**Kick-off: desktop six-axis robotic arm for teaching**

We equip training rooms in technical schools. Teachers want a six-axis arm that students can program, watch at work and open up, at a price a school can pay. We plan on 100 a year.

What it has to do:

- Carry 1 kg at the tool face, at least 450 mm from the shoulder axis.
- Return to a taught point within 0.5 mm.
- Turn each axis at 200 deg/s unloaded.
- Travel at least ±160° at waist, forearm roll and tool, ±100° at the shoulder, ±115° at the elbow and ±145° at the wrist's pitch.
- Run six hours a day indoors, at 10 to 35 °C, often holding a load still for minutes.
- After a stop with mains present, hold 1 kg where it is. Without mains it may sink.

What it has to fit:

- The base takes no more than 340 x 340 mm of bench.
- It stands unfixed while it holds 1 kg still at full reach. For fast work it may be fixed down.
- One teacher carries it, so it stays under 15 kg.
- Schools own grippers with the ISO 9409-1-25-4-M4 face. The arm must take them.
- A separate control box supplies 24 V and 360 W. It is being developed alongside, so its electronics can follow the arm's needs within that power.

Schools do their own repairs with hand tools, so nobody should need our workshop to get inside.

All parts of the arm together, made and bought, should cost no more than 2,000 dollars. Control box and gripper are budgeted separately. Processes and suppliers are open.

## Design

**1. Full stretch sets the torques**

The axes lie 225 mm (shoulder to elbow), 228.9 mm (elbow to pitch) and 55 mm (pitch to tool face) apart, so the reach is 509 mm. The payload alone asks 9.81 × 0.509 = 5.0 N m of the shoulder and 9.81 × 0.284 = 2.8 N m of the elbow. With the links' own weight I estimate 14 and 4.9 N m. Roll, with the wrist bent square, and pitch each see 9.81 × 0.055 = 0.54 N m of payload.

**2. Steppers and belts**

Servos with strain-wave gears would be stiffer, but six sets would take most of the 2,000 dollars. Steppers with toothed belts are cheap, and students can follow them. I rate a stepper at half its holding torque and take 2 % off for each belt.

| Axis | Reduction | Rated, N m | Needed, N m |
|---|---|---|---|
| Waist | 106/14 | 7.0 | acceleration only |
| Shoulder | 60/20 × 80/14 | 15.6 | about 14 |
| Elbow | 5.18 head, 60/14 | 5.4 | about 4.9 |
| Roll | 5.18 head | 0.97 | 0.54 + wrist |
| Pitch | 48/16 × 32/16 | 1.21 | 0.54 + wrist |
| Tool | 10 head | 0.27 | load off its axis |

The tool axis takes 1 kg up to 0.27 / 9.81 = 27.5 mm off centre.

**3. The shoulder needs two belt stages**

One stage from a 1.9 N m motor needs about 15:1. With 14 teeth of 5 mm pitch, its wheel has 210 teeth and a radius of 167 mm, twice that of the turret's drum. A countershaft splits the ratio, and the large wheel shrinks to 64 mm. Two idlers wrap the second belt round its small pinion; one slides 5 mm to tighten it. The motor lies low inside the drum.

**4. The elbow motor stays back from the elbow**

A 540 g gearmotor on the elbow axis would be simplest, but without a belt stage its 2.55 N m is rated at only 1.3 N m. Set 115 mm nearer the shoulder, it saves 0.54 × 9.81 × 0.115 = 0.6 N m there, where only 1.6 N m is spare. The belt also divides the gearhead's play by 4.3. An outer bearing steadies the pinion.

**5. A wrist that folds between its fork**

Directly on the pitch axis, a 0.42 N m motor gives 0.21 N m rated, too little. With a planetary head it is 67 mm long, and the fork is 52 mm wide inside. So the motor sits 97.5 mm back and drives through two belts on one side, which leaves the nose free to swing ±165°. The tool's 28 mm gearmotor fits inside the wrist.

**6. A wide waist on a heavy plate**

A solid central waist shaft would block the leads. A 200 mm ball turntable with a 140 mm opening leaves the middle free. The waist motor stands behind the drum, so the 340 mm square plate is set 13 mm back.

The plate is 5 mm steel. Aluminium would save about 2.8 kg, but at 155 mm behind the front feet's rims that is 4.3 N m of righting moment. I estimate 9.2 N m in hand there at full reach.

**7. Leads that bend and don't twist**

Between base plate and shoulder motor there are 63 mm of height. A lead 7 mm off the axis, twisted by half a turn over that length, would have to stretch by √(63² + 22²) / 63 − 1 = 6 %. Slip rings for this many cores cost too much.

- Waist: the leads form a flat band that rolls in a U between a hub and the pulley's wall, at a bend radius of 20.6 mm.
- Shoulder, elbow, pitch: the band winds as a clock spring under a cap.
- Roll: the wrist's leads roll in a U round the hollow spindle.

**8. Prints for shapes, metal for shafts and heat**

The body needs 24 different plastic pieces. Moulds for them can't be paid back at 100 arms a year, and milled aluminium housings would break the cost aim. So they are filament-printed in PETG, with bearing seats and dowel holes machined afterwards. The large toothed wheels of waist, shoulder and elbow are part of the prints. Shafts are turned and flat plates laser cut.

**9. Holding still makes heat**

Current stays on at rest, and PETG softens when hot. Four motors sit on aluminium plates, and fans cool the shoulder, elbow and roll motors. Brakes would add mass and cost at five joints. Instead, the box's stop relay feeds shoulder, elbow, roll, pitch and tool 0.7 of rated current from a 15 A holding supply. The shoulder then holds about 0.7 × 31.3 = 21.9 N m.

**10. Finding zero**

Each axis has a Hall switch and counts steps from its magnet. Shoulder, elbow and pitch have a magnet at each end of travel and home from any pose. Waist, roll and tool use one magnet for both ends, so the controller stores which side they stand on.

**Making**

- Housings, cheeks, covers, large pulleys: PETG prints, with brass inserts for machine screws and pilot holes for tapping screws.
- Base plate: S235, laser cut, tapped, powder coated. Bearing retainers: S235, zinc plated.
- Motor plates: 5052 aluminium, laser cut; those of roll and tool are also milled, because screws enter their edges.
- Shoulder axle, elbow stubs, spindle, tool flange: turned aluminium.
- Countershaft: turned 42CrMo4. Pitch shaft, pitch stub, pulley stud, pinion pin: turned 303.
- Bought: motors, belts, metal pulleys, idlers, bearings, turntable, fans, sockets.

**Assembly**

1. Machine the prints; fit inserts, dowels, stubs, sensors and most bearings.
2. Build the base. Screw pulley and turntable under the drum, set them on the plate, lay in the waist band and fit the waist drive.
3. Lower in the shoulder motor; add deck, far cheek, countershaft and arm root with their belts, then the near cheek and idlers.
4. Add arm body, elbow motor and near arm cheek.
5. Close the wrist round its motor, the forearm round the wrist and the elbow round the spindle.
6. Hang the elbow in the arm, lay on its belt and close the far cheek.
7. Wind the clock springs through the openings under the caps, tighten the belts, fit the caps and home all axes.

For service, the links open with keys, screwdrivers and a small spanner; two bearing sets also need circlip pliers. Plug housings go on after a lead is threaded, so they must come off before it is drawn back.

**Check against the brief**

- 1 kg payload: not yet shown. With the load's centre at the tool face, shoulder and elbow each have only about a tenth in hand on rated torque, by estimate. Both moments must be summed from weighed links, and an axis whose rated torque falls short needs a stronger motor. With the wrist bent square, the roll's 0.97 N m carries 1 kg at most 0.97 / 9.81 = 99 mm from its axis, so a long gripper must carry less.
- Reach: met, 509 mm.
- Repeatability 0.5 mm: to be tested. There are no encoders, so lost steps go unnoticed until the next homing. With the wrist bent square, 0.5 mm is only 0.5° of roll, and at full stretch it is only 0.4° at the elbow's gearhead, so both gearheads must be bought to a limit on their play.
- 200 deg/s unloaded: to be tested; the elbow's motor then has to run at 33.3 × 5.18 × 60/14 = 740 rev/min.
- Travel: met; ±180° at waist, roll and tool, ±120° shoulder, −136° to +130° elbow, ±165° pitch.
- Six hours a day, holding loads: to be tested, both the life of the bending leads and the temperatures, above all at the waist motor, which sits on PETG with neither plate nor fan. Its heat at 35 °C has to be worked out; if the print would soften, it needs an aluminium plate.
- Hold after a stop: met by calculation for an arm at rest (the elbow holds 0.7 × 10.7 = 7.5 N m), to be tested with the box. A moving arm could slip past its steps and sink, so the box must ramp it to rest before the relay switches. Without holding current at the tool motor, a load off the tool's axis could turn the flange. With it the motor holds 0.7 × 0.54 = 0.38 N m, more than the 0.27 N m that it is rated to carry. Without mains the windings are shorted and the arm sinks. The holding supply gives 15 A: with two windings each, the five motors draw 2 × 0.7 × (2.8 + 2 + 1.5 + 1.7 + 0.67) = 12.1 A.
- Bench space: met, 340 x 340 mm; the plugs of the box's leads stand out behind it.
- Standing free: met by estimate for a still load. Unfixed, it stays under 150 deg/s² and 50 deg/s at the shoulder and 120 deg/s at the waist. Students will program faster moves, so the box enforces these limits until a teacher confirms in its settings that the base is bolted down. On a 300 mm square plate, arm and load weigh 14 kg and have only 2.9 N m in hand at full reach: a downward push of 2.9 / 0.41 = 7 N on the tool, 0.41 m beyond the front feet, would tip them. The 340 mm plate puts the front feet 40 mm further out and adds 1 kg, 84 mm behind their rims. That leaves 2.9 + 14 × 9.81 × 0.04 + 1 × 9.81 × 0.084 = 9.2 N m in hand, so the push can reach about 9.2 / 0.37 = 25 N, and much the same at the sides and the back; to be tested, also with the elbow stopping from full speed, which the limits above leave out; the box must limit the elbow too, unless a sum shows that it can't tip the arm.
- Mass: specified at 14.2 kg, which is my sum of the pieces and under 15 kg; to be weighed.
- Tool face: met, ISO 9409-1-25-4-M4, for grippers that centre in the 16 mm recess: four M4 on a 25 mm circle and a 4 mm pin hole. The threads are 5 mm deep and the wrist lies 1 mm behind, so longer screws would jam it. For grippers that centre on the rim, its 35 mm has to be checked against the standard, and changed if it differs.
- 24 V, 360 W: to be tested; the motors' rated currents add up to 11.5 A on a 15 A rail.
- Repair with hand tools: to be tested; a belt that the leads pass through comes out only after they are drawn back.
- 2,000 dollars: not costed; all made and bought parts still have to be priced. Steppers, belts, prints and the missing brakes and encoders serve it.

Two weak spots also stay open. Waist, roll and tool have no hard stops and mustn't be forced past their ends by hand; each needs a stop just past ±180°, where it meets its home magnet, and the stop must swing along a little to allow more than a full turn. One M4 hole in the near arm cheek leaves only about 1 mm of plastic to the pocket for the elbow motor's plug; the two must be moved apart.

design.py (build123d, millimetres) builds the pieces and their assembly, and ends with product, the parts list, where each made piece names the folder of its shop programs. Its other words: bodies: what moves as one, the first standing still; joins: how the copies of a body hold; joints: a tree, each at 0 in the pose drawn; couples: gears, screws, belts and cables; cables: drawn only; order: each copy with the way it comes from, and how far; show: about six seconds of the product at work; yearly: how many are made in a year; spec: the ratings, loads, sizes and flows of such a product; drives: what moves each axis; tools: tool points with their payload; tolerances: datums, sizes and fits that matter, by piece. Part 1 of 4:

FILE: design.py
"""Desktop six-axis teaching arm: a printed body, stepper motors and toothed belts."""

import math
from functools import cache
from typing import NamedTuple

from build123d import *


# ---------------------------------------------------------------- axes and pose
SHOULDER_Z, UPPER_ARM, FOREARM, FLANGE_REACH = 284, 225, 228.9, 55
LEAN, DROOP, PITCH = 31, 15, 42  # upper arm from upright, forearm below level, wrist above the forearm
FOLD = 90 + LEAN + DROOP
SHOULDER_ENDS, ELBOW_ENDS, PITCH_ENDS = (-120, 120), (-FOLD, 130), (-165, 165)  # from upright and stretched

# Each link's pieces are drawn in its own frame: y along the bending axes, "near" is -y.
UPPER = Pos(0, 0, SHOULDER_Z) * Rot(0, LEAN, 0)  # z runs to the elbow
ELBOW = UPPER * Pos(0, 0, UPPER_ARM) * Rot(0, -LEAN - DROOP, 0)  # -x runs to the wrist
FORE = ELBOW * Pos(-FOREARM, 0, 0)  # origin on the pitch axis
WRIST = FORE * Rot(0, PITCH, 0)  # -x runs to the flange
FRAME = {"base": Pos(), "turret": Pos(), "countershaft": Pos(), "upper arm": UPPER, "elbow": ELBOW, "forearm": FORE, "step pulley": FORE, "wrist": WRIST, "flange": WRIST}

# ---------------------------------------------------------------- shop standards
CLEARANCE = {2.2: 2.5, 2.5: 2.9, 2.9: 3.3, 3: 3.4, 4: 4.5, 5: 5.5}
PILOT = {2.2: 1.9, 2.9: 2.5}  # for screws that form their own thread
HEAD = {2.2: 4.2, 2.5: 4.5, 2.9: 5.5, 3: 5.5, 4: 7, 5: 8.5}
KEY = {2.5: 2, 3: 2.5, 4: 3, 5: 4}
THREAD_PITCH = {2.5: 0.45, 3: 0.5, 4: 0.7, 5: 0.8}
WASHER = {3: (9, 0.8), 4: (9, 0.8), 5: (15, 1.2)}  # outside, thickness; the large M5 bridges an idler's slot
LOCK_NUT = {3: (5.5, 2.4, 4), 4: (7, 3.2, 5)}  # flats, height of the hexagon, height
SET_SCREW_L = 4
INSERT_LENGTH = {2.5: 4, 3: 5, 4: 8}
LEAD_IN = 0.5  # chamfer on shafts and seats
PRESS = 0.08  # a bearing in a bored print; shafts in prints are also knurled and pressed in warm
PIN_D, PIN_L, PIN_ROOM = 4, 2.5, 0.4  # printed pins that line two prints up
DOWEL_D, DOWEL_L, DOWEL_DEPTH, DOWEL_SLOT = 4, 12, 6.5, 2  # steel dowels in reamed holes, wherever a bearing's place depends on a joint
PILOT_FIT = 0.05  # round a machined pilot
GROOVE_ROOM = 0.2  # beside a bearing that floats
MOUNT_T, MOUNT_SLOT, EDGE_TAP = 5, 6, 6  # a motor plate that is screwed on by its edge, the slot that it stands in, the depth of its threads
FLAT = 0.5  # depth of a set screw's flat
BEARINGS = {  # bore, outside, width, outside of the inner ring
    "6805": (25, 37, 7, 28.8), "6804": (20, 32, 7, 23.8), "6803": (17, 26, 5, 19.9), "6802": (15, 24, 5, 17.9),
    "608": (8, 22, 7, 12.5), "688": (8, 16, 5, 10.6), "684": (4, 9, 4, 5.6)}

# ---------------------------------------------------------------- base
# The feet are rigid, so the base bears on their outer rims: it stands free with 1 kg at full reach while the shoulder's ramps stay under 150 deg/s2,
# its speed under 50 deg/s and the waist's under 120 deg/s. The box enforces these limits until a teacher confirms that the base is bolted down, with longer screws through bench and feet.
FOOT_H, FOOT_D, FOOT_SEAT, FOOT_PITCH = 17, 30, 5.5, 280
FOOT_BORE, SOLE_T, SOLE_BORE = 10, 1.5, 20
PLATE, PLATE_T, PLATE_R, PLATE_Y = 340, 5, 15, 13  # the plate's middle lies behind the waist axis
PLATE_TOP = FOOT_H + PLATE_T
PLATE_BORE = 42  # for the harness
PLATE_VENT, PLATE_VENT_AT = 48, (31, -47)  # the drum's air comes in through two of these, under the turntable
LABEL, LABEL_T, LABEL_AT = (42, 32), 0.5, (136, 162)
SPACER_H, RING_H = 5, 10
RING_OD, RING_SPLIT, RING_ID, RING_PCD, DRUM_PCD = 200, 172, 140, 186, 150
RING_Z, DRUM_SCREW_SEAT = PLATE_TOP + SPACER_H, 6
GUIDE_D, GUIDE_BORE, GUIDE_TOP, GUIDE_SCREW_Y = 50, 35, 36, 28
CLAMP_Y, CLAMP_SCREW_X, HARNESS_Z = 60, 20, 12.2  # under the plate
HARNESS_R, POWER_LANE = 4.8, (7.6, 2.5)  # the bundle, and the shoulder motor's lead beside it
WAIST_MOTOR_Y = 134.5  # for a belt of 610
HOUSING_X, HOUSING_Y, HOUSING_TOP, HOUSING_WALL = 64, (104, 170), 66, 5  # behind the drum
HOUSING_ROOF, SOCKET_WALL, NUT_TRAP = 6, 7, 2
HOUSING_SCREWS = [(x, y) for x in (-70, 70) for y in (116, 156)]
SOCKET_X, SOCKET_Z, SOCKET_BODY, SOCKET_DEPTH, SOCKET_PITCH = 40, 42, 26, 16, 31
GROMMET_Y, GROMMET_HOLE = 135, 30

# ---------------------------------------------------------------- turret
DRUM_R, DRUM_WALL, DRUM_FLOOR, DRUM_FOOT_R = 80, 5, 6, 69
DRUM_Z, DRUM_TOP = RING_Z + RING_H, 157
WAIST_BELT_Z, DRUM_FLANGE_Z, DRUM_FLANGE_R = 46, (56.1, 58.5), 86
DRUM_BORE, DRUM_FAN_Y = GUIDE_D + 2, 48
DISH_R, DISH_Z = 65.8, DRUM_Z + DRUM_FLOOR  # the hollow of the waist pulley
DECK_TOP, DECK_RIM = 184, 164
NEAR_CHEEK_Y, FAR_CHEEK_Y = -37, 42  # inner faces
# Cheek sections up to the shoulder axis: z, half width, outer face from the middle, crown radius, corner radius.
NEAR_CHEEK = [(157, 69, 80, 80, 2), (168, 66.5, 79.5, 80, 6), (180, 58.5, 77.5, 84, 10), (193, 52.5, 75, 100, 13), (208, 48.5, 72.5, 130, 15), (223, 47.5, 71, 170, 16),
              (238, 50, 70.5, 200, 17), (250, 55.5, 71, 200, 20), (262, 61, 71.5, 200, 22), (273, 64, 72, 200, 23), (284, 65, 72, 200, 23)]
FAR_CHEEK = [(157, 66, 80, 80, 2), (168, 64, 79.7, 80, 5), (180, 58, 79, 84, 8), (193, 52.5, 78, 100, 10), (208, 48.5, 77.5, 130, 11), (223, 47.5, 77, 200, 12),
             (238, 50, 77.5, 300, 12), (250, 55.5, 78, 400, 12), (262, 61, 79, 400, 12), (273, 64, 79.7, 400, 12), (284, 65, 80, 400, 12)]
SHOULDER_CAP_Y = (-77, 83)  # where the caps seat
CHEEK_SCREWS_HIGH, CHEEK_SCREWS_LOW = (45, 175), (57.5, 166)
CHEEK_DOWELS = (41, 163)
ZERO_PIN_R = 60  # from the shoulder axis
RETAINER, RETAINER_T, RETAINER_BORE, RETAINER_PITCH = 64, 3, 33, 53
COUNTER_Z = 186
SHOULDER_MOTOR_Y, SHOULDER_MOTOR_Z = -7, COUNTER_Z - 72.5  # for a belt of 270
KEY_HOLES, KEY_HOLES_Z = 47, 104  # their square on the drum, and its middle
SHOULDER_PLATE, SHOULDER_PLATE_T, SHOULDER_PLATE_TOP = (60, 70), 6, 145
CRADLE_WALL, CRADLE_TOP, CRADLE_SLIDE = 5, 141, (-1.5, 6.5)  # the motor rises to take its belt
MOTOR_JACKS = (24, -9)
SHOULDER_BELT_Y, FIRST_BELT_Y = 31, -26
SHOULDER_IDLER_X, SHOULDER_IDLER_Z, SHOULDER_TAKE_UP = 25.2, 204, 5  # for a belt of 475, 2 shorter to 2.6 longer
CLIP_ANGLE, CLIP_SCREW_Z = -100, 138
CLIP_R, CLIP_BORE, CLIP_BAND, CLIP_REACH = 62, 10, 1.2, 12
CLIP_Z, CLIP_FACE = CLIP_SCREW_Z + CLIP_REACH, CLIP_R + CLIP_BORE / 2 + CLIP_BAND  # the harness crosses above the keys' way
WRAP_D, WRAP_BORE, WRAP_EXIT = 13, 11, (5, 118)

# ---------------------------------------------------------------- upper arm
ROOT_R, ROOT_Y, ROOT_TOP, NECK = 64, (-36, 41), 67, 44
ROOT_POCKETS, ROOT_RIB, ROOT_PINS = (21, 56), 6, [(-18, -22), (18, -22)]
ARM_HALF, ARM_WAIST_Z, ARM_END_Z, ELBOW_R = 37.5, 100, 67.5, 47.5
NEAR_ARM_Y, FAR_ARM_Y, ARM_CHEEK_T, ARM_EDGE = -33, 53, 24, 13
BODY_TOP, BODY_SHOULDER_Z, BODY_RIDGE = 144, 116, 18
SADDLE_Y, SADDLE_R, SADDLE_FLOOR = (-27, 21), 18, 29  # its floor from the elbow motor's axis
NEAR_ARM_SCREWS = [(-21, 132), (21, 132), (-20.5, 92), (20.5, 92)]
FAR_ARM_SCREWS = [(-30, 126), (30, 126), (-22, 90), (22, 90)]
ARM_DOWELS = (24, 79)
ELBOW_CAP_Y = (-69, 81)
VENT_W, VENT_Z, VENT_T, VENT_SCREW_X, VENT_SCREW_Z = 41, (150, 196), 4, 16, (154.5, 191.5)
VENT_SLOTS, VENT_SLOT_PITCH = 7, 4.9
ARM_FAN_Z, DUCT_HALF, DUCT_WALL, AIR_GAP = 173, 11, 2, 3.5
ELBOW_MOTOR_Y, ELBOW_MOTOR_Z, MOTOR_WALL = 22.6, 110, 4
ELBOW_BELT_Y, ELBOW_IDLER, ELBOW_TAKE_UP = 43, (24.3, 160), 6  # for a belt of 435, 2.2 shorter to 2.5 longer
PINION_SEAT = 1.5  # the depth of the bearing that carries the elbow's pinion in the far cheek
ARM_WAY_Y, ARM_WAY_Z, ARM_WAY_HALF = 67, 83, 8  # the harness's way
ARM_WAY_END = (-3, 158)  # here it is tied, and fans out into the elbow's band

# ---------------------------------------------------------------- elbow
ELBOW_HALF, ELBOW_FRONT, ELBOW_REAR = 32, -82, 66
# Sections across the roll axis: x, width, height, corner radius.
ELBOW_ROWS = [(-82, 58, 58, 26), (-66, 61, 63, 22), (-50, 64.6, 70, 15), (-34, 66, 82, 8), (-17, 66, 91, 6), (0, 66, 93, 6), (17, 66, 89, 6), (34, 66, 77, 7), (48, 66, 69, 9), (58, 64.6, 62, 11), (66, 56, 49, 11)]
ELBOW_SCREWS = [(x, way * z) for x, z in ((-72, 23.5), (-48, 27.3), (53, 27)) for way in (-1, 1)]
ELBOW_POCKETS = [[(-4, 25.5), (24, 25.5), (24, 35), (14, 39), (-4, 39)], [(-4, -25.5), (40, -25.5), (40, -30), (14, -39), (-4, -39)]]
ELBOW_WELLS = (17, 30, (20, 65, 160, 215, 260, 340))  # in the pulley's face: diameter, radius, angles
LUG_X, LUG_W, LUG_HALF, LUG_TOP, LUG_SCREW_Z = 15.5, 15, 22, 68, 61
PAD, PAD_Z = (40, 22, 5), 44
TIE_MOUNT_AT = (-29.5, -12, 47)
ROLL_MOTOR_X, ROLL_PLATE, ROLL_PLATE_SCREW = -10, (40, 52), 20
ROLL_BEARINGS_X = (-73, -26)  # rear faces
SPINDLE_PCD, SPINDLE_SINK, SPINDLE_BORE, SPINDLE_BORE_DEPTH = 40, 9.1, 17, 50
SPINDLE_WINDOW, SPINDLE_MAGNET_Z, SPINDLE_SET_Z = (41, 18, 12), 21, 67  # middle, length, width

# ---------------------------------------------------------------- forearm and wrist
FORE_H, NEAR_FORE_Y, FAR_FORE_Y, FORE_EDGE, FORK_HALF = 58, -46, 50, 10, 26
FORE_REAR = FOREARM + ELBOW_FRONT - 1
# As the elbow's sections, then the y of each one's middle.
FORE_ROWS = [(85, 96, 58, 10, 2), (93, 94.5, 58, 11, 2), (105, 87, 58, 14, 2), (120, 75, 58, 19, 1), (135, 64, 58, 24, 0.3), (FORE_REAR, 58, 58, 26, 0)]
FORE_DOWELS, RIB_NOTCHES = [(68, 17.5), (131, 17.5)], (20, 75)
NUT_ROOM = 9.5
FORK_R = 59.5  # the nose swings through here
TIE_RODS, TIE_ROD_SEATS, TIE_ROD_L = [(x, z) for x in (65, 104.5) for z in (-25.3, 25.3)], (-38, 43), 90
STEP_X, PITCH_MOTOR_X, PITCH_MOTOR_Y = 48.9, 97.5, -27  # for belts of 171 and 198
STUD_SEATS, STUD_SLIDE, PITCH_MOTOR_SLIDE = (-28.4, -31.4), 1, 2.2  # of the washer and the flange; both slide to tighten the belts
PITCH_PLATE, PITCH_PLATE_T, PITCH_TONGUE = (45, 43), 4, 4.5  # a tongue reaches so far round each of its screws
PITCH_PLATE_FRONT, PITCH_PLATE_REAR, PITCH_PAD_Y = [(68, -5.5), (68, 5.5)], [(124.5, 0)], -35
POCKET_Y, PITCH_BELT_Y, STEP_BELT_Y, STEP_FACE_Y = -32, -38.5, -48.5, -53.5
STEP_R, STEP_COVER, STEP_HUB, STEP_SCREW_R = 24.5, (19.6, 2), (13.5, 10, 3), 7
WRIST_CAP_Y = (-54.5, 52)
WRIST_R, WRIST_HALF, NOSE_R, NOSE_X = 36, 25, 27.5, -49
WRIST_SCREWS = [(x, z) for x in (-11, 11) for z in (-29.5, 29.5)]
NOSE_SCREWS = [(-44, -22), (-44, 22)]
TOOL_MOTOR_X, TOOL_PLATE, TOOL_PLATE_SCREW = -26.5, (36, 30), 7
TOOL_BEARINGS_X, TOOL_SET_Z = (NOSE_X, -38), 14  # front faces; set screw and magnet lie between them, so far behind the tool face
TOOL_PCD, TOOL_RECESS, TOOL_PIN = 25, (16, 4), 4  # ISO 9409-1-25-4-M4
CAP_R, CAP_T, CAP_PITCH, CHAMBER = 25, 4.5, 30, 34
ELBOW_PINS, WRIST_PINS = [(-12, -36), (30, 30)], [(-20, 24.5), (22, 21.5)]  # guide the halves until they grip the bearings

# ---------------------------------------------------------------- turned pieces: (diameter, length) from z = 0
AXLE_BORE = 20
SHOULDER_AXLE = [(25, 7), (28.5, 6), (27, 79), (25, 7)]
AXLE_WINDOW = (51, 30, 14)  # middle, length, width
NEAR_STUB, FAR_STUB = [(25, 7), (28, 9)], [(25, 7), (28, 21)]  # the far one takes the belt's pull
COUNTERSHAFT = [(8, 25), (10, 50), (8, 36)]
COUNTER_FLATS = [(10, 25, 60), (8, 75, 104)]  # on diameter, from, to
COUNTER_TAP = 10
PINION_PIN = [(8.03, 9.5), (10, 1), (7.99, 5.5)]  # pressed into the elbow's pinion, its collar, its journal
COLLAR, COLLAR_BORES = [(14, 6), (11, 24)], [(7.5, 4), (4.5, 7.5), (8.05, 18.5)]
SPINDLE = [(51, 4), (28, 3), (25, 7), (24.5, 40), (20, 7), (19, 1.3), (20, 9.7)]
PITCH_SHAFT, PITCH_SHAFT_FLAT = [(30, 3), (10, 1), (8, 25.5)], 15
PITCH_SHAFT_PCD, PITCH_SHAFT_SINK = 21, 6.8
PITCH_STUB, PITCH_STUB_BORE = [(15, 5), (17.5, 6)], 11
STUD, STUD_EDGE, STUD_TAP = [(14, 1.4), (5.5, 6.7), (4, 12), (3.2, 0.7), (4, 1.3)], 0.3, 5.5
TOOL_FLANGE = [(35, 5), (19.5, 1), (17, 16), (16.2, 1.1), (17, 1.4)]

# ---------------------------------------------------------------- the harness at the joints
# At waist, shoulder, elbow and pitch the leads are laced into a flat band, which takes the turn by bending and isn't twisted.
# At the waist it rolls in a U between the cable guide's hub and the pulley's wall; at the others it is a clock spring under the cap.
POWER, MOTOR_LEAD, TOOL_LEAD, SIGNAL, FAN_LEAD = 4.5, 3.2, 2.2, 1.6, 1.2
BAND_ROOM = 0.3  # beside the band
HUB_D, HUB_TOP = 40, 68
HUB_START, HUB_WRAP, WALL_LEG = 175, 150, 60  # degrees: where the waist's band comes out on the hub, how far it lies on it, and how far on the wall
KEEPER, CRADLE_RELIEF_Y = (4, 8), 40  # the rib that wedges its outer end against the wall; the cradle clears the U in front of this
TUCK, HUB_WINDOW, BUSH_WINDOW = 130, 105, 140  # degrees: a band's first bend inside its hub, and the window that it comes out of
SPOOL_WALL, SPOOL_PLAY = 1, 0.3
SPOOL_FLARE, SPOOL_GRIP = 3, 5.5  # from a spigot's end to both ends of its neck
CABLE_SPOOL, SPOOL_NECK = [(24.6, 20), (AXLE_BORE - SPOOL_PLAY, 27)], 10  # hub and spigot; the hubs pass through their bearings
CABLE_BUSH, BUSH_NECK = [(14.6, 14.5), (PITCH_STUB_BORE - SPOOL_PLAY, 11)], 4.2
COIL_WAY = 10  # into each chamber
TIE_LOOP, TIE_STRAP, TIE_ROOM = (14, 10.4), (1, 2.5), 0.6
SLACK_END = (47, 12)  # the wrist's leads are wedged here, ahead of their clock spring

# ---------------------------------------------------------------- home sensors
BOARD, BOARD_T, BOARD_HOLE_X, BOARD_DEPTH, BOARD_LEAD_Z = (18, 10), 1.6, -5.8, 5, 3.1
MAGNET = (4, 2)
WAIST_HOME, SHOULDER_HOME, ELBOW_HOME, PITCH_HOME = (-38, 0), (-14, -44), (-19, -27), (20, -17)


# ---------------------------------------------------------------- bought drive parts
class Motor(NamedTuple):
    side: float
    length: float
    holes: float  # square of the four screw holes
    hole_d: float  # tapped up to 3, more goes through the flange
    hole_depth: float
    pilot: float
    pilot_h: float
    shaft_d: float
    shaft_l: float
    head: float = 0  # length of a planetary head
    head_d: float = 0  # of a round head; a square one has the motor's side
    mouth: int = 1  # its socket opens toward the shaft, or toward the rear

    @property
    def socket(self):
        """The mouth of its keyed socket, on the flat at +x; z points out of it."""
        middle = HEADER_SET - self.head - self.length
        return facing((self.side / 2 + HEADER[1] / 2, 0, middle + self.mouth * HEADER[2] / 2), Z * self.mouth, Y)


class Fan(NamedTuple):
    side: float
    holes: float
    bore: float
    hub: float


class ToothForm(NamedTuple):
    pitch: float
    land: float  # pitch line to the pulley's tips
    back: float  # pitch line to the belt's back
    groove_r: float
    groove_depth: float


class Pulley(NamedTuple):
    form: ToothForm
    teeth: int
    bore: float
    hub_d: float
    hub_l: float
    flange_d: float
    flange_t: float
    face: float
    screw: float

    @property
    def belt_z(self):
        return self.hub_l + self.flange_t + self.face / 2


MOTOR_57 = Motor(56.4, 76, 47.14, 5.1, 5, 38.1, 1.6, 8, 21)  # NEMA 23
MOTOR_ELBOW = Motor(42.3, 48, 19.8, 3, 5.5, 22, 2, 8, 20, 27, 36)  # NEMA 17
MOTOR_ROLL = Motor(42.3, 40, 19.8, 3, 5.5, 22, 2, 8, 20, 27, 36)  # NEMA 17
MOTOR_PITCH = Motor(42.3, 40, 31, 3, 4.5, 22, 2, 5, 24, mouth=-1)  # NEMA 17
MOTOR_TOOL = Motor(28, 32, 23, 2.5, 4, 22, 2, 6, 20, 24)  # NEMA 11
HEADER, HEADER_SET, PLUG, PLUG_OUT = (12.4, 5.8, 7), 8.5, (10.8, 4.2, 7.5), 2  # JST XH, four poles; its middle from the motor's rear
PLUG_GRIP = 0.05  # its friction lock
FAN, SMALL_FAN, FAN_T = Fan(40, 32, 37.4, 21), Fan(30, 24, 28, 16), 10
HTD5, HTD3 = ToothForm(5, 0.57, 1.17, 1.7, 2.16), ToothForm(3, 0.38, 0.8, 0.95, 1.28)
PINION = Pulley(HTD5, 14, 8, 17, 8, 25, 1.5, 17, 4)
MOTOR_PULLEY = Pulley(HTD3, 20, 8, 16, 7, 23, 1.5, 17, 3)
COUNTER_PULLEY = Pulley(HTD3, 60, 10, 24, 7, 61, 1.5, 17, 4)
PITCH_PINION = Pulley(HTD3, 16, 5, 13, 7, 18, 1, 7, 3)
PITCH_PULLEY = Pulley(HTD3, 32, 8, 18, 7, 34, 1, 10, 3)
DRUM_TEETH, ROOT_TEETH, ELBOW_TEETH, STEP_TEETH = 106, 80, 60, (48, 16)
IDLER_D, IDLER_W, IDLER_AXLE, IDLER_WASHER = 30, 17, 9, (20, 1.2)

# ================================================================ features
ADD, CUT, KEEP = Mode.ADD, Mode.SUBTRACT, Mode.INTERSECT
UP, DOWN = (Align.CENTER, Align.CENTER, Align.MIN), (Align.CENTER, Align.CENTER, Align.MAX)
X, Y, Z = Vector(1, 0, 0), Vector(0, 1, 0), Vector(0, 0, 1)


def facing(at, way, x_dir=None):
    """A place whose z points along way."""
    return Location(Plane(at, x_dir=x_dir, z_dir=way))


def across(x, y, z, way, turn=0):
    """A place on an axis along y; its z points to the side way, its x is turned by turn from +x toward +z."""
    return facing((x, y, z), Y * way, (math.cos(math.radians(turn)), 0, math.sin(math.radians(turn))))


def side_plane(y):
    """For outlines in x and z; they extrude toward -y."""
    return Plane.XZ.offset(-y)


def square(pitch, u=0, v=0):
    return [(u + a * pitch / 2, v + b * pitch / 2) for a in (-1, 1) for b in (-1, 1)]


def circle(pcd, count, start=0):
    return [(pcd / 2 * math.cos(a), pcd / 2 * math.sin(a)) for a in (math.radians(start + 360 * k / count) for k in range(count))]


def length(steps):
    return sum(step for _, step in steps)


def block(xs, ys, zs, mode=ADD):
    with Locations((sum(xs) / 2, sum(ys) / 2, sum(zs) / 2)):
        Box(abs(xs[1] - xs[0]), abs(ys[1] - ys[0]), abs(zs[1] - zs[0]), mode=mode)


def rod_x(d, xs, spots=((0, 0),), mode=ADD):
    with Locations(*[(sum(xs) / 2, y, z) for y, z in spots]):
        Cylinder(d / 2, abs(xs[1] - xs[0]), rotation=(0, 90, 0), mode=mode)


def rod_y(d, ys, spots=((0, 0),), mode=ADD):
    with Locations(*[(x, sum(ys) / 2, z) for x, z in spots]):
        Cylinder(d / 2, abs(ys[1] - ys[0]), rotation=(90, 0, 0), mode=mode)


def rod_z(d, zs, spots=((0, 0),), mode=ADD):
    with Locations(*[(x, y, sum(zs) / 2) for x, y in spots]):
        Cylinder(d / 2, abs(zs[1] - zs[0]), mode=mode)


def slot(place, d, travel, depth, turn=0):
    """A slotted hole that goes down from a place."""
    with BuildSketch(place, mode=Mode.PRIVATE) as outline:
        SlotCenterToCenter(travel, d, rotation=turn)
    extrude(outline.sketch, amount=-depth, mode=CUT)


def seat(place, d, depth):
    """A bore with a lead-in, going down from a place."""
    with Locations(place):
        Cylinder(d / 2, depth, align=DOWN, mode=CUT)
        Cone(d / 2, d / 2 + LEAD_IN, LEAD_IN, align=DOWN, mode=CUT)


def bearing_seat(place, size, count=1):
    _, outside, width, _ = BEARINGS[size]
    seat(place, outside - PRESS, count * width)


def bearing_groove(size, x, room=0):
    """For a bearing on the x axis, from x on, that two halves clamp; it is milled to a press fit in each."""
    _, outside, width, _ = BEARINGS[size]
    rod_x(outside - PRESS, (x - room / 2, x + width + room / 2), mode=CUT)


def shaft_outline(steps, edge=LEAD_IN):
    """(radius, z) along a stepped shaft; only its two ends are chamfered."""
    radii, points, z = [0, *(d / 2 for d, _ in steps), 0], [], 0
    for k, (d, step) in enumerate(steps):
        r = d / 2
        start, end = (edge if r - other > 1.5 * edge and not other else 0 for other in (radii[k], radii[k + 2]))
        points += [(r - start, z), (r, z + start)][not start:] + [(r, z + step - end), (r - end, z + step)][:1 + bool(end)]
        z += step
    return points


def turn(steps, bore=0, edge=LEAD_IN):
    """Revolves a stepped shaft about z; a bore runs through and is chamfered for the cables."""
    r, top = bore / 2, length(steps)
    inside = [(r + edge, top), (r, top - edge), (r, edge), (r + edge, 0)] if bore else [(0, top), (0, 0)]
    with BuildSketch(Plane.XZ, mode=Mode.PRIVATE) as half:
        Polygon(*shaft_outline(steps, edge), *inside, align=None)
    revolve(half.sketch, Axis.Z)


def drilled(place, d, depth, angle=140):
    """A blind hole with the drill's point under its full depth."""
    with Locations(place):
        Cylinder(d / 2, depth, align=DOWN, mode=CUT)
    with Locations(place * Pos(0, 0, -depth)):
        Cone(0, d / 2, d / 2 / math.tan(math.radians(angle / 2)), align=DOWN, mode=CUT)


def countersunk(d, sink, pcd, thick):
    """Four holes through a flange that lies on z = 0."""
    with Locations(*[(u, v, thick) for u, v in circle(pcd, 4, 45)]):
        Cylinder(CLEARANCE[d] / 2, thick, align=DOWN, mode=CUT)
        Cone(CLEARANCE[d] / 2, sink / 2, (sink - CLEARANCE[d]) / 2, align=DOWN, mode=CUT)


def lofted(rows):
    """Lofts rounded sections (x, width, height, corner) along x."""
    sections = []
    for x, width, height, corner, *middle in rows:
        with BuildSketch(Plane((x, sum(middle), 0), Y, X), mode=Mode.PRIVATE) as section:
            RectangleRounded(width, height, corner)
        sections.append(section.sketch.face())
    loft(sections)


def pitch_radius(form, teeth):
    return teeth * form.pitch / (2 * math.pi)


def teeth(place, form, count, width):
    """A toothed wheel on a place, with a groove on its x axis."""
    tips = pitch_radius(form, count) - form.land
    with BuildSketch(place, mode=Mode.PRIVATE) as wheel:
        Circle(tips)
        with PolarLocations(tips - form.groove_depth + form.groove_r, count):
            Circle(form.groove_r, mode=CUT)
    extrude(wheel.sketch, amount=width)


def cap_boss(z, face_y, cap_y, foot_r):
    """The raised ring round a cap, and the solid seat under it."""
    way, sunk = math.copysign(1, cap_y), 1.5
    rise = abs(cap_y - face_y) + sunk
    with BuildSketch(Plane((0, face_y, z), X, -Z * -way), mode=Mode.PRIVATE) as half:
        with BuildLine():
            Polyline((foot_r, 0), (foot_r, -6), (0, -6), (0, rise - sunk), (CAP_R + 0.6, rise - sunk), (CAP_R + 0.6, rise), (CAP_R + 2.2, rise))
            TangentArc((CAP_R + 2.2, rise), (foot_r, 0), tangent=(0.1, -1))
        make_face()
    revolve(half.sketch, Axis((0, 0, z), Y))


def sensor_pocket(place):
    """The pocket of a home sensor's board, with the pilot of its screw."""
    with Locations(place):
        Box(BOARD[0] + 0.6, BOARD[1] + 0.6, BOARD_DEPTH + 1, align=UP, mode=CUT)
    with Locations(place * Pos(BOARD_HOLE_X, 0, 0)):
        Cylinder(PILOT[2.2] / 2, 6, align=DOWN, mode=CUT)


def hub_window(place, d, high, angle):
    """Opens a hub that stands on a place, up to its x axis."""
    with Locations(place * Rot(0, 0, -angle)):
        Cylinder(d / 2 + 1, high, angle, align=None, mode=CUT)


def coil_chamber(coil, way):
    """The room of a clock spring, and a way of this length that runs into its rim."""
    with BuildSketch(coil.place, mode=Mode.PRIVATE) as outline:
        Circle(coil.wall)
        with Locations((coil.wall, 0)):
            Rectangle(COIL_WAY, way, align=(Align.MAX, Align.MIN))
    extrude(outline.sketch, amount=coil.depth, mode=CUT)


def tie_loop(place, room=0, mode=ADD):
    """A closed cable tie, or with room the tunnel that it is threaded through."""
    (long, wide), (thick, strap) = TIE_LOOP, TIE_STRAP
    with BuildSketch(place, mode=Mode.PRIVATE) as loop:
        SlotCenterToCenter(long - wide, wide + 2 * (thick + room))
        SlotCenterToCenter(long - wide, wide, mode=CUT)
    extrude(loop.sketch, amount=(strap + room) / 2, both=True, mode=mode)


def magnet_pockets(link, piece=Pos()):
    """For a link's home magnets, in a piece that has this place in it."""
    with Locations(*[piece.inverse() * place for on, place in MAGNETS if on == link]):
        Cylinder(MAGNET[0] / 2 + 0.05, MAGNET[1], align=DOWN, mode=CUT)


# ================================================================ belts
class Belt:
    """A toothed belt anticlockwise round wheels (u, v, teeth); 0 teeth is an idler on its back. A groove of the first wheel lies at turn."""

    def __init__(self, form, width, wheels, turn=0):
        self.form, self.width = form, width
        self.centres = [complex(u, v) for u, v, _ in wheels]
        self.radii = [pitch_radius(form, n) if n else -IDLER_D / 2 - form.back for _, _, n in wheels]
        self.leave, self.spans = [], []  # the outward direction and the length of the run from each wheel
        for k in range(len(wheels)):
            j = (k + 1) % len(wheels)
            line, drop = self.centres[j] - self.centres[k], self.radii[k] - self.radii[j]
            self.leave.append(math.atan2(line.imag, line.real) - math.acos(drop / abs(line)))
            self.spans.append(math.sqrt(abs(line) ** 2 - drop ** 2))
        self.wraps = [abs(r) * ((self.leave[k] - self.leave[k - 1]) * math.copysign(1, r) % math.tau) for k, r in enumerate(self.radii)]
        self.length = sum(self.spans) + sum(self.wraps)
        self.count = round(self.length / form.pitch)
        self.first = (math.radians(turn) - self.leave[-1]) * self.radii[0] % form.pitch  # the first tooth along the belt

    def point(self, s, out):
        """The point s along the pitch line, moved outward by out."""
        s %= self.length
        for k, (centre, r) in enumerate(zip(self.centres, self.radii)):
            angle, ahead = self.leave[k - 1] + min(s, self.wraps[k]) / r, max(s - self.wraps[k], 0)
            if ahead <= self.spans[k] + 1e-9:
                p = centre + complex(r + out, ahead) * complex(math.cos(angle), math.sin(angle))
                return p.real, p.imag
            s = ahead - self.spans[k]

    def turn(self, k):
        """The angle at which wheel k has a groove: the one nearest to straight up."""
        ahead = (self.first - sum(self.spans[:k]) - sum(self.wraps[:k])) % (self.length / self.count)
        step = math.degrees(self.form.pitch / self.radii[k])
        return 90 + (math.degrees(self.leave[k - 1] + ahead / self.radii[k]) - 90 + step / 2) % step - step / 2


WAIST_BELT = Belt(HTD5, 15, [(0, 0, DRUM_TEETH), (0, WAIST_MOTOR_Y, PINION.teeth)])
SHOULDER_BELT = Belt(HTD5, 15, [(0, SHOULDER_Z, ROOT_TEETH), (-SHOULDER_IDLER_X, SHOULDER_IDLER_Z, 0), (0, COUNTER_Z, PINION.teeth), (SHOULDER_IDLER_X, SHOULDER_IDLER_Z, 0)], -LEAN)
COUNTER_TURN = SHOULDER_BELT.turn(2)
FIRST_BELT = Belt(HTD3, 15, [(0, COUNTER_Z, COUNTER_PULLEY.teeth), (0, SHOULDER_MOTOR_Z, MOTOR_PULLEY.teeth)], COUNTER_TURN)
ELBOW_BELT = Belt(HTD5, 15, [(0, UPPER_ARM, ELBOW_TEETH), (0, ELBOW_MOTOR_Z, PINION.teeth), (*ELBOW_IDLER, 0)], LEAN + DROOP)
PITCH_BELT = Belt(HTD3, 9, [(0, 0, PITCH_PULLEY.teeth), (STEP_X, 0, STEP_TEETH[1])], -90 - PITCH)
STEP_TURN = PITCH_BELT.turn(1) - 3 * 360 / STEP_TEETH[1]
STEP_BELT = Belt(HTD3, 6, [(STEP_X, 0, STEP_TEETH[0]), (PITCH_MOTOR_X, 0, PITCH_PINION.teeth)], STEP_TURN)

# ================================================================ places of the inner parts, each in its link's frame
WAIST_MOTOR = facing((0, WAIST_MOTOR_Y, HOUSING_TOP), -Z, X)
WAIST_ROTOR = WAIST_MOTOR * Rot(0, 0, -WAIST_BELT.turn(1))
SHOULDER_MOTOR = across(0, SHOULDER_MOTOR_Y, SHOULDER_MOTOR_Z, -1)
SHOULDER_ROTOR = SHOULDER_MOTOR * Rot(0, 0, FIRST_BELT.turn(1))
ELBOW_MOTOR = across(0, ELBOW_MOTOR_Y, ELBOW_MOTOR_Z, 1, 45)  # on its corner, between the cheek's screws
ELBOW_ROTOR = across(0, ELBOW_MOTOR_Y, ELBOW_MOTOR_Z, 1, ELBOW_BELT.turn(1) - 360 / PINION.teeth)  # the set screw passes between the motor's screws
ROLL_MOTOR = facing((ROLL_MOTOR_X, 0, 0), -X, Y)
PITCH_MOTOR = across(PITCH_MOTOR_X, PITCH_MOTOR_Y, 0, -1)
PITCH_ROTOR = PITCH_MOTOR * Rot(0, 0, STEP_BELT.turn(1))
TOOL_MOTOR = facing((TOOL_MOTOR_X, 0, 0), -X, Y)
MOTORS = [  # waist, shoulder, elbow, roll, pitch, tool; each case is turned so that its socket meets its lead
    ("base", WAIST_MOTOR * Rot(0, 0, 180), MOTOR_57), ("turret", SHOULDER_MOTOR * Rot(0, 0, -90), MOTOR_57), ("upper arm", ELBOW_MOTOR, MOTOR_ELBOW),
    ("elbow", ROLL_MOTOR, MOTOR_ROLL), ("forearm", PITCH_MOTOR * Rot(0, 0, 180), MOTOR_PITCH), ("wrist", TOOL_MOTOR, MOTOR_TOOL)]
FANS = [  # for the roll, shoulder and elbow motors; each blows along -z
    ("elbow", facing((ELBOW_REAR, 0, 0), X, Y)), ("turret", facing((0, DRUM_FAN_Y, DRUM_Z + DRUM_FLOOR + FAN_T), -Z, X)),
    ("upper arm", across(0, NEAR_ARM_Y - ARM_CHEEK_T + VENT_T + FAN_T, ARM_FAN_Z, -1))]
COUNTER_AT = across(0, NEAR_CHEEK_Y - COUNTERSHAFT[0][1], COUNTER_Z, 1, COUNTER_TURN)
COLLAR_AT = across(0, NEAR_CHEEK_Y - BEARINGS["608"][2] - length(COLLAR), COUNTER_Z, 1)
AXLE_AT = across(0, NEAR_CHEEK_Y - RETAINER_T - SHOULDER_AXLE[0][1], 0, 1, 90)
SPINDLE_AT = facing((FORE_REAR - SPINDLE[0][1], 0, 0), X, Y)
STUD_AT = across(STEP_X, STUD_SEATS[1], 0, -1, STEP_TURN + 90)
STEP_AT = across(STEP_X, STEP_FACE_Y, 0, 1, STEP_TURN)
PITCH_SHAFT_AT = across(0, -FORK_HALF + length(PITCH_SHAFT[:2]), 0, -1, -90)
FLANGE_AT = facing((-FLANGE_REACH, 0, 0), X, Y)
CLIP_AT = Rot(0, 0, CLIP_ANGLE) * facing((CLIP_FACE, 0, CLIP_SCREW_Z), -X, -Z)
IDLERS = [("turret", across(x, FAR_CHEEK_Y - IDLER_WASHER[1], SHOULDER_IDLER_Z, -1)) for x in (-SHOULDER_IDLER_X, SHOULDER_IDLER_X)] + [("upper arm", across(ELBOW_IDLER[0], FAR_ARM_Y - IDLER_WASHER[1], ELBOW_IDLER[1], -1))]
CAPS = [(body, across(0, y, z, math.copysign(1, y))) for body, z, ys in (("turret", SHOULDER_Z, SHOULDER_CAP_Y), ("upper arm", UPPER_ARM, ELBOW_CAP_Y), ("forearm", 0, WRIST_CAP_Y)) for y in ys]
SENSORS = [  # waist, shoulder, elbow, roll, pitch, tool; the plug faces along x
    ("base", Pos(*WAIST_HOME, GUIDE_TOP - BOARD_DEPTH)),
    ("turret", across(SHOULDER_HOME[0], NEAR_CHEEK_Y - BOARD_DEPTH, SHOULDER_Z + SHOULDER_HOME[1], 1)),
    ("upper arm", across(ELBOW_HOME[0], FAR_ARM_Y + BOARD_DEPTH, UPPER_ARM + ELBOW_HOME[1], -1)),
    ("elbow", across(ELBOW_FRONT - 1 - SPINDLE[0][1] + SPINDLE_MAGNET_Z, 13.6 + BOARD_DEPTH, 0, -1, 90)),
    ("forearm", across(PITCH_HOME[0], FORK_HALF + BOARD_DEPTH, PITCH_HOME[1], -1)),
    ("wrist", across(TOOL_SET_Z - FLANGE_REACH, 10.4 + BOARD_DEPTH, 0, -1, 90))]
# South pole outward. A magnet meets its sensor at each end of a range: an axis homes from any pose by running to its lower end, and a run past either magnet stops all drives.
# Waist, roll and tool meet one magnet at both ends: the controller stores which side they stand on, also without power, and leaves the magnet toward the middle before it homes them.
MAGNETS = [
    ("turret", Rot(0, 0, 180) * facing((*WAIST_HOME, DRUM_Z), -Z)),
    *[("upper arm", Rot(0, -end, 0) * across(SHOULDER_HOME[0], ROOT_Y[0], SHOULDER_HOME[1], -1)) for end in SHOULDER_ENDS],
    *[("elbow", Rot(0, -end, 0) * across(-ELBOW_HOME[1], FAR_ARM_Y - 1, ELBOW_HOME[0], 1)) for end in ELBOW_ENDS],
    ("forearm", SPINDLE_AT * facing((-SPINDLE[3][0] / 2, 0, SPINDLE_MAGNET_Z), -X)),
    *[("wrist", Rot(0, -end, 0) * across(PITCH_HOME[0], WRIST_HALF, PITCH_HOME[1], 1)) for end in PITCH_ENDS],
    ("flange", FLANGE_AT * facing((-TOOL_FLANGE[2][0] / 2, 0, TOOL_SET_Z), -X))]


class Coil(NamedTuple):
    """A clock spring of the harness. Seen from the cap it runs anticlockwise from its spool to the chamber's wall."""
    link: str  # with the chamber
    turns: str  # the link with the spool
    place: Location  # on the chamber's floor; z points to the cap, x to the band's outer end
    wall: float
    depth: float
    shaft: float  # from the floor down to the hollow shaft's end
    edge: float  # the height of the floor across the leads' band
    tuck: float  # radius of the first bend
    radii: tuple

    @property
    def start(self):
        """As place, with x to the band's inner end."""
        return FRAME[self.link] * self.place * Rot(0, 0, 180 * (len(self.radii) - 1))

    @property
    def spool(self):
        return self.start * Pos(0, 0, -self.shaft)


SHOULDER_COIL = Coil("turret", "upper arm", across(0, -49, SHOULDER_Z, -1, 227), 32, 18.2, 2, 1.3, 10, (16, 18, 20.5, 22.5, 30.2))
ELBOW_COIL = Coil("upper arm", "elbow", across(0, 62, UPPER_ARM, 1, -30), 34, 12.6, 2, 3.7, 10, (16, 14.4, 19.4, 17.8, 22.8, 32.2))
PITCH_COIL = Coil("forearm", "wrist", across(0, 41, 0, 1, 65), 24, 4.6, 10, 5.4, 7.5, (12.6, 14.5, 16.5, 18.5, 23.2))
TIES = [  # these hold the outer ends of the shoulder's and the elbow's clock spring to the walls of their ways
    ("turret", SHOULDER_COIL.place * facing((SHOULDER_COIL.wall - 2.6, 13.5, 11.2), Y, Z)),
    ("upper arm", Pos(ARM_WAY_END[0] - (TIE_LOOP[0] - TIE_LOOP[1]) / 2, ARM_WAY_Y, ARM_WAY_END[1] - TIE_STRAP[1]))]


# ================================================================ screwed joints
class Fixing(NamedTuple):
    standard: str
    d: float
    length: float
    body: str
    places: list  # on each seat, the shank along -z
    grip: float  # from the seat to the thread that takes it
    hosts: tuple = ()  # the prints that carry its heat-set inserts, in turn
    washer: bool = False  # on slots, and where friction carries the joint
    behind: bool = False  # its inserts are set from the far side

    @property
    def room(self):
        """The counterbore's diameter."""
        return (WASHER[self.d][0] if self.washer else HEAD[self.d]) + 0.8

    @property
    def size(self):
        return f"{self.standard} {'' if self.standard == 'TAPPING' else 'M'}{self.d:g}x{self.length:g}"


def from_top(z, spots, way=1):
    return [facing((x, y, z), Z * way, X) for x, y in spots]


def from_side(y, spots):
    return [across(x, y, z, math.copysign(1, y)) for x, z in spots]


def on_face(place, pitch, grip):
    return [place * Pos(u, v, grip) for u, v in square(pitch)]


def behind_flange(place, motor):
    return [place * facing((u, v, -motor.hole_depth), -Z, X) for u, v in square(motor.holes)]


def pair(spot):
    return [(-spot[0], spot[1]), spot]


CAP_SCREW, BUTTON, SUNK, GRUB, TAPPING = "ISO4762", "ISO7380", "ISO10642", "ISO4026", "TAPPING"
CAP_HOSTS = ["Near shoulder cheek-1", "Far shoulder cheek-1", "Near arm cheek-1", "Far arm cheek-1", "Near forearm half-1", "Far forearm half-1"]
FIXINGS = {
    "feet": Fixing(CAP_SCREW, 5, 10, "base", from_top(FOOT_H - FOOT_SEAT, square(FOOT_PITCH, 0, PLATE_Y), -1), FOOT_SEAT),
    "guide": Fixing(CAP_SCREW, 4, 10, "base", from_top(PLATE_TOP + 5, [(0, -GUIDE_SCREW_Y), (0, GUIDE_SCREW_Y)]), 5),
    "clamp": Fixing(CAP_SCREW, 4, 10, "base", from_top(FOOT_H - 5, pair((CLAMP_SCREW_X, CLAMP_Y)), -1), 5),
    "turntable": Fixing(CAP_SCREW, 4, 16, "base", from_top(DRUM_Z - 4, circle(RING_PCD, 4, 45)), RING_H - 4),
    "housing": Fixing(CAP_SCREW, 4, 10, "base", from_top(PLATE_TOP + 5, HOUSING_SCREWS), 5, washer=True),
    "waist motor": Fixing(CAP_SCREW, 4, 16, "base", behind_flange(WAIST_MOTOR, MOTOR_57), MOTOR_57.hole_depth + HOUSING_ROOF - NUT_TRAP),
    "sockets": Fixing(TAPPING, 2.9, 9.5, "base", from_side(HOUSING_Y[1] + 3, square(SOCKET_PITCH, -SOCKET_X, SOCKET_Z) + square(SOCKET_PITCH, SOCKET_X, SOCKET_Z)), 3),
    "drum": Fixing(CAP_SCREW, 4, 35, "turret", from_top(DRUM_Z - DRUM_SCREW_SEAT, circle(DRUM_PCD, 6, 30), -1), DRUM_FLANGE_Z[1] - DRUM_Z + DRUM_SCREW_SEAT, ("Drum-1",)),
    "shoulder motor": Fixing(CAP_SCREW, 5, 10, "turret", behind_flange(SHOULDER_MOTOR, MOTOR_57), MOTOR_57.hole_depth),
    "motor plate": Fixing(CAP_SCREW, 4, 10, "turret", from_side(SHOULDER_MOTOR_Y - SHOULDER_PLATE_T - CRADLE_WALL, square(KEY_HOLES, 0, KEY_HOLES_Z)), CRADLE_WALL, washer=True),
    "motor jacks": Fixing(GRUB, 4, 20, "turret", from_top(SHOULDER_PLATE_TOP + 20, pair(MOTOR_JACKS)), 0, ("Deck-1",), behind=True),
    "clip": Fixing(CAP_SCREW, 4, 16, "turret", [CLIP_AT * Pos(0, 0, -7) * Rot(180, 0, 0)], 7 + 2 * CLIP_BAND),
    "deck": Fixing(CAP_SCREW, 4, 16, "turret", from_top(DRUM_TOP + 8, [(x, y) for x in (-67, 67) for y in (-20, 20)]), 8, ("Drum-1",)),
    "near cheek high": Fixing(CAP_SCREW, 4, 25, "turret", from_side(NEAR_CHEEK_Y - 18, pair(CHEEK_SCREWS_HIGH)), 18, ("Deck-1",)),
    "near cheek low": Fixing(CAP_SCREW, 4, 16, "turret", from_side(NEAR_CHEEK_Y - 9, pair(CHEEK_SCREWS_LOW)), 9, ("Deck-1",)),
    "far cheek high": Fixing(CAP_SCREW, 4, 25, "turret", from_side(FAR_CHEEK_Y + 17, pair(CHEEK_SCREWS_HIGH)), 17, ("Deck-1",)),
    "far cheek low": Fixing(CAP_SCREW, 4, 16, "turret", from_side(FAR_CHEEK_Y + 8, pair(CHEEK_SCREWS_LOW)), 8, ("Deck-1",)),
    "near retainer": Fixing(CAP_SCREW, 3, 12, "turret", from_side(NEAR_CHEEK_Y - 12, square(RETAINER_PITCH, 0, SHOULDER_Z)), 12 - RETAINER_T),
    "far retainer": Fixing(CAP_SCREW, 3, 12, "turret", from_side(FAR_CHEEK_Y + 12, square(RETAINER_PITCH, 0, SHOULDER_Z)), 12 - RETAINER_T),
    "shoulder idlers": Fixing(CAP_SCREW, 5, 25, "turret", from_side(FAR_CHEEK_Y + 17, pair((SHOULDER_IDLER_X, SHOULDER_IDLER_Z))), 17, washer=True),

    "shoulder jack": Fixing(CAP_SCREW, 4, 20, "turret", [facing((-SHOULDER_IDLER_X - 2.5 - 20, FAR_CHEEK_Y + 8, SHOULDER_IDLER_Z), -X)], 3, ("Far shoulder cheek-1",)),
    "drum fan": Fixing(TAPPING, 2.9, 16, "turret", from_top(DRUM_Z + DRUM_FLOOR + FAN_T, square(FAN.holes, 0, DRUM_FAN_Y)), FAN_T),
    "collar": Fixing(CAP_SCREW, 4, 16, "countershaft", [COLLAR_AT * facing((0, 0, COLLAR_BORES[0][1]), -Z)], 8),
    "arm body": Fixing(CAP_SCREW, 4, 25, "upper arm", from_top(ROOT_TOP + 17, [(x, y) for x in (-31, 31) for y in (-22, 11)]), 17, ("Arm root-1",)),
    "elbow motor": Fixing(CAP_SCREW, 3, 8, "upper arm", on_face(ELBOW_MOTOR, MOTOR_ELBOW.holes, MOTOR_WALL), MOTOR_WALL),
    "near arm": Fixing(CAP_SCREW, 4, 25, "upper arm", from_side(NEAR_ARM_Y - 18, NEAR_ARM_SCREWS), 18, ("Arm body-1",), washer=True),
    "far arm": Fixing(CAP_SCREW, 4, 25, "upper arm", from_side(FAR_ARM_Y + 17, FAR_ARM_SCREWS), 17, ("Arm body-1",), washer=True),
    "elbow idler": Fixing(CAP_SCREW, 5, 25, "upper arm", from_side(FAR_ARM_Y + 17, [ELBOW_IDLER]), 17, washer=True),
    "elbow jack": Fixing(GRUB, 4, 12, "upper arm", [facing((ELBOW_IDLER[0] + 2.5 + 12, FAR_ARM_Y + 7, ELBOW_IDLER[1]), X)], 0.5, ("Far arm cheek-1",)),
    "vent": Fixing(TAPPING, 2.9, 9.5, "upper arm", from_side(NEAR_ARM_Y - ARM_CHEEK_T + 2, [(x, z) for x in (-VENT_SCREW_X, VENT_SCREW_X) for z in VENT_SCREW_Z]), VENT_T - 2),
    "elbow halves": Fixing(CAP_SCREW, 3, 25, "elbow", from_side(-20, ELBOW_SCREWS + pair((LUG_X, LUG_SCREW_Z))), 20, ("Far elbow half-1",)),
    "roll motor": Fixing(BUTTON, 3, 10, "elbow", on_face(ROLL_MOTOR, MOTOR_ROLL.holes, MOUNT_T), MOUNT_T),
    "roll plate": Fixing(BUTTON, 3, 10, "elbow", from_side(-ROLL_PLATE[0] / 2 - 5, [(ROLL_MOTOR_X - MOUNT_T / 2, z) for z in (-ROLL_PLATE_SCREW, ROLL_PLATE_SCREW)]), 5),
    "fan": Fixing(TAPPING, 2.9, 16, "elbow", on_face(FANS[0][1], FAN.holes, FAN_T), FAN_T),
    "spindle": Fixing(SUNK, 4, 12, "forearm", [SPINDLE_AT * Pos(u, v, SPINDLE[0][1]) for u, v in circle(SPINDLE_PCD, 4, 45)], SPINDLE[0][1], ("Near forearm half-1", "Far forearm half-1")),
    "pitch motor": Fixing(CAP_SCREW, 3, 8, "forearm", on_face(PITCH_MOTOR, MOTOR_PITCH.holes, PITCH_PLATE_T), PITCH_PLATE_T),
    "pitch plate front": Fixing(BUTTON, 3, 8, "forearm", from_side(PITCH_PAD_Y, PITCH_PLATE_FRONT), PITCH_MOTOR_Y - PITCH_PLATE_T - PITCH_PAD_Y),
    "pitch plate rear": Fixing(BUTTON, 3, 6, "forearm", from_side(PITCH_MOTOR_Y - PITCH_PLATE_T - 2, PITCH_PLATE_REAR), 2),
    "pulley stud": Fixing(BUTTON, 3, 8, "forearm", [across(STEP_X, STUD_SEATS[0], 0, 1)], STUD_SEATS[0] - STUD_SEATS[1], washer=True),
    "step pulley": Fixing(TAPPING, 2.2, 9.5, "step pulley", [STEP_AT * facing((u, 0, -STEP_HUB[2]), -Z) for u in (-STEP_SCREW_R, STEP_SCREW_R)], STEP_COVER[1] + STEP_HUB[2]),
    "wrist halves": Fixing(CAP_SCREW, 3, 25, "wrist", from_side(-20, WRIST_SCREWS), 20, ("Far wrist half-1",)),
    "nose": Fixing(CAP_SCREW, 3, 16, "wrist", from_side(11, NOSE_SCREWS), 11, ("Near wrist half-1",)),
    "pitch shaft": Fixing(SUNK, 3, 8, "wrist", [PITCH_SHAFT_AT * Pos(u, v, PITCH_SHAFT[0][1]) for u, v in circle(PITCH_SHAFT_PCD, 4, 45)], PITCH_SHAFT[0][1], ("Near wrist half-1",)),
    "tool motor": Fixing(CAP_SCREW, 2.5, 8, "wrist", on_face(TOOL_MOTOR, MOTOR_TOOL.holes, MOUNT_T), MOUNT_T),
    "tool plate": Fixing(BUTTON, 3, 10, "wrist", from_side(TOOL_PLATE[0] / 2 + 5, [(TOOL_MOTOR_X - MOUNT_T / 2, z) for z in (-TOOL_PLATE_SCREW, TOOL_PLATE_SCREW)]), 5),
    **{f"cap {k + 1}": Fixing(CAP_SCREW, 2.5, 6, body, on_face(place, CAP_PITCH, 2), 2, (CAP_HOSTS[k],)) for k, (body, place) in enumerate(CAPS)},
    **{f"sensor {k + 1}": Fixing(TAPPING, 2.2, 6.5, body, [place * Pos(BOARD_HOLE_X, 0, BOARD_T)], BOARD_T) for k, (body, place) in enumerate(SENSORS)},
}
DOWELS = {  # the link, the print that they are pressed into, and their middles with z pointing out of it
    "waist": ("turret", "Waist pulley-1", from_top(DRUM_Z - 1, circle(RING_ID - DOWEL_D - PILOT_FIT, 3), -1)),
    "near cheek": ("turret", "Deck-1", from_side(NEAR_CHEEK_Y, pair(CHEEK_DOWELS))), "far cheek": ("turret", "Deck-1", from_side(FAR_CHEEK_Y, pair(CHEEK_DOWELS))),
    "near arm": ("upper arm", "Arm body-1", from_side(NEAR_ARM_Y, pair(ARM_DOWELS))), "far arm": ("upper arm", "Arm body-1", from_side(FAR_ARM_Y, pair(ARM_DOWELS))),
    "forearm": ("forearm", "Near forearm half-1", [across(x, 0, z, 1) for x, z in FORE_DOWELS])}


def dowel_holes(*names):
    with Locations(*[place for name in names for place in DOWELS[name][2]]):
        Cylinder(DOWEL_D / 2, DOWEL_DEPTH, align=DOWN, mode=CUT)


def dowel_seats(name):
    """A hole and a slot that slide onto a pair of dowels."""
    near, far = (place * Rot(180, 0, 0) for place in DOWELS[name][2])
    seat(near, DOWEL_D, DOWEL_DEPTH)
    slot(far, DOWEL_D, DOWEL_SLOT, DOWEL_DEPTH)


def screw_holes(*names, sunk=40, coarse=False):
    """Clearance holes, counterbored for the heads; coarse ones for a pattern that is spread wide."""
    for fixing in map(FIXINGS.get, names):
        with Locations(*fixing.places):
            Cylinder((1.2 * fixing.d if coarse else CLEARANCE[fixing.d]) / 2, fixing.grip, align=DOWN, mode=CUT)
            if sunk:
                Cylinder(fixing.room / 2, sunk, align=UP, mode=CUT)


def insert_holes(*names):
    for fixing in map(FIXINGS.get, names):
        with Locations(*[place * Pos(0, 0, -fixing.grip) for place in fixing.places]):
            Cylinder((fixing.d + 1) / 2, INSERT_LENGTH[fixing.d] + 1.5, align=DOWN, mode=CUT)


def pilot_holes(*names):
    """For screws that form their own thread."""
    for fixing in map(FIXINGS.get, names):
        with Locations(*[place * Pos(0, 0, -fixing.grip) for place in fixing.places]):
            Cylinder(PILOT[fixing.d] / 2, fixing.length - fixing.grip + 1, align=DOWN, mode=CUT)


def screw_slots(name, travel, sunk, count=4):
    """Slotted holes along x, with room for the heads."""
    fixing = FIXINGS[name]
    for place in fixing.places[:count]:
        slot(place, CLEARANCE[fixing.d], travel, fixing.grip)
        slot(place * Pos(0, 0, sunk), fixing.room, travel, sunk)


def tensioner(idler, jack, travel):
    """The slot of an idler's bolt, and the bore of the jack screw that pushes it."""
    screw = FIXINGS[jack]
    screw_slots(idler, travel, 30, count=1)
    with Locations(screw.places[0] * Pos(0, 0, -screw.grip)):
        Cylinder(screw.room / 2, 15, align=UP, mode=CUT)
        Cylinder(CLEARANCE[4] / 2, screw.length - screw.grip, align=DOWN, mode=CUT)
    insert_holes(jack)


# ================================================================ base
def plate_taps():
    """(x, y, thread) of the base plate's tapped holes."""
    return [(p.position.X, p.position.Y, FIXINGS[n].d) for n in ("feet", "guide", "clamp", "turntable", "housing") for p in FIXINGS[n].places]


def make_base_plate():
    with BuildPart() as plate:
        with BuildSketch():
            with Locations((0, PLATE_Y)):
                RectangleRounded(PLATE, PLATE, PLATE_R)
            Circle(PLATE_BORE / 2, mode=CUT)
            for d, spot in ((GROMMET_HOLE, (SOCKET_X, GROMMET_Y)), (PLATE_VENT, PLATE_VENT_AT)):
                with Locations(*pair(spot)):
                    Circle(d / 2, mode=CUT)
            for x, y, thread in plate_taps():
                with Locations((x, y)):
                    Circle(thread / 2, mode=CUT)
        extrude(amount=PLATE_T)
    return plate.part


def make_foot():
    """Its underside lies on z = 0."""
    with BuildPart() as foot:
        turn([(FOOT_D, FOOT_H - SOLE_T)])
        rod_z(CLEARANCE[5], (0, FOOT_H), mode=CUT)
        rod_z(FOOT_BORE, (0, FOOT_H - SOLE_T - FOOT_SEAT), mode=CUT)
    return foot.part


def make_foot_sole():
    with BuildPart() as sole:
        with BuildSketch():
            Circle(FOOT_D / 2 - LEAD_IN)
            Circle(SOLE_BORE / 2, mode=CUT)
        extrude(amount=SOLE_T)
    return sole.part


def make_rating_plate():
    with BuildPart() as label:
        with BuildSketch():
            RectangleRounded(*LABEL, 1.5)
        extrude(amount=LABEL_T)
    return label.part


def make_cable_guide():
    """Lines the plate's bore and carries the waist's home sensor. The harness's band stands on its ledge and winds on its hub."""
    with BuildPart() as guide:
        with BuildSketch(Plane.XY.offset(PLATE_TOP)):
            SlotCenterToCenter(2 * GUIDE_SCREW_Y, 16, rotation=90)
            with Locations((WAIST_HOME[0] + 4, 0)):
                RectangleRounded(34, 18, 4)
        extrude(amount=GUIDE_TOP - PLATE_TOP)
        rod_z(PLATE_BORE - 0.5, (FOOT_H, PLATE_TOP))
        rod_z(GUIDE_D, (PLATE_TOP, DISH_Z))
        rod_z(HUB_D, (DISH_Z, HUB_TOP))
        rod_z(GUIDE_BORE, (FOOT_H, HUB_TOP), mode=CUT)
        chamfer([e for e in guide.edges().filter_by(GeomType.CIRCLE) if abs(e.radius - GUIDE_BORE / 2) < 0.01], 1)
        hub_window(Pos(0, 0, DISH_Z) * Rot(0, 0, HUB_START), HUB_D, HUB_TOP - DISH_Z, HUB_WINDOW)
        sensor_pocket(SENSORS[0][1])
        block((WAIST_HOME[0], 0), (-3, 3), (GUIDE_TOP - BOARD_DEPTH, GUIDE_TOP), CUT)  # the sensor's lead
        screw_holes("guide")
    return guide.part


def make_cable_clamp():
    """Squeezes the harness, which is taped here, against the plate."""
    with BuildPart() as clamp:
        with BuildSketch(Plane.XY.offset(4)):
            with Locations((0, CLAMP_Y)):
                SlotCenterToCenter(2 * CLAMP_SCREW_X, 13)
        extrude(amount=FOOT_H - 4)
        block((-HARNESS_R, HARNESS_R), (0, 2 * CLAMP_Y), (HARNESS_Z - HARNESS_R + 0.2, FOOT_H), CUT)
        block((0, 2 * HARNESS_R + 0.2), (0, 2 * CLAMP_Y), (HARNESS_Z + 0.2, FOOT_H), CUT)
        screw_holes("clamp")
    return clamp.part
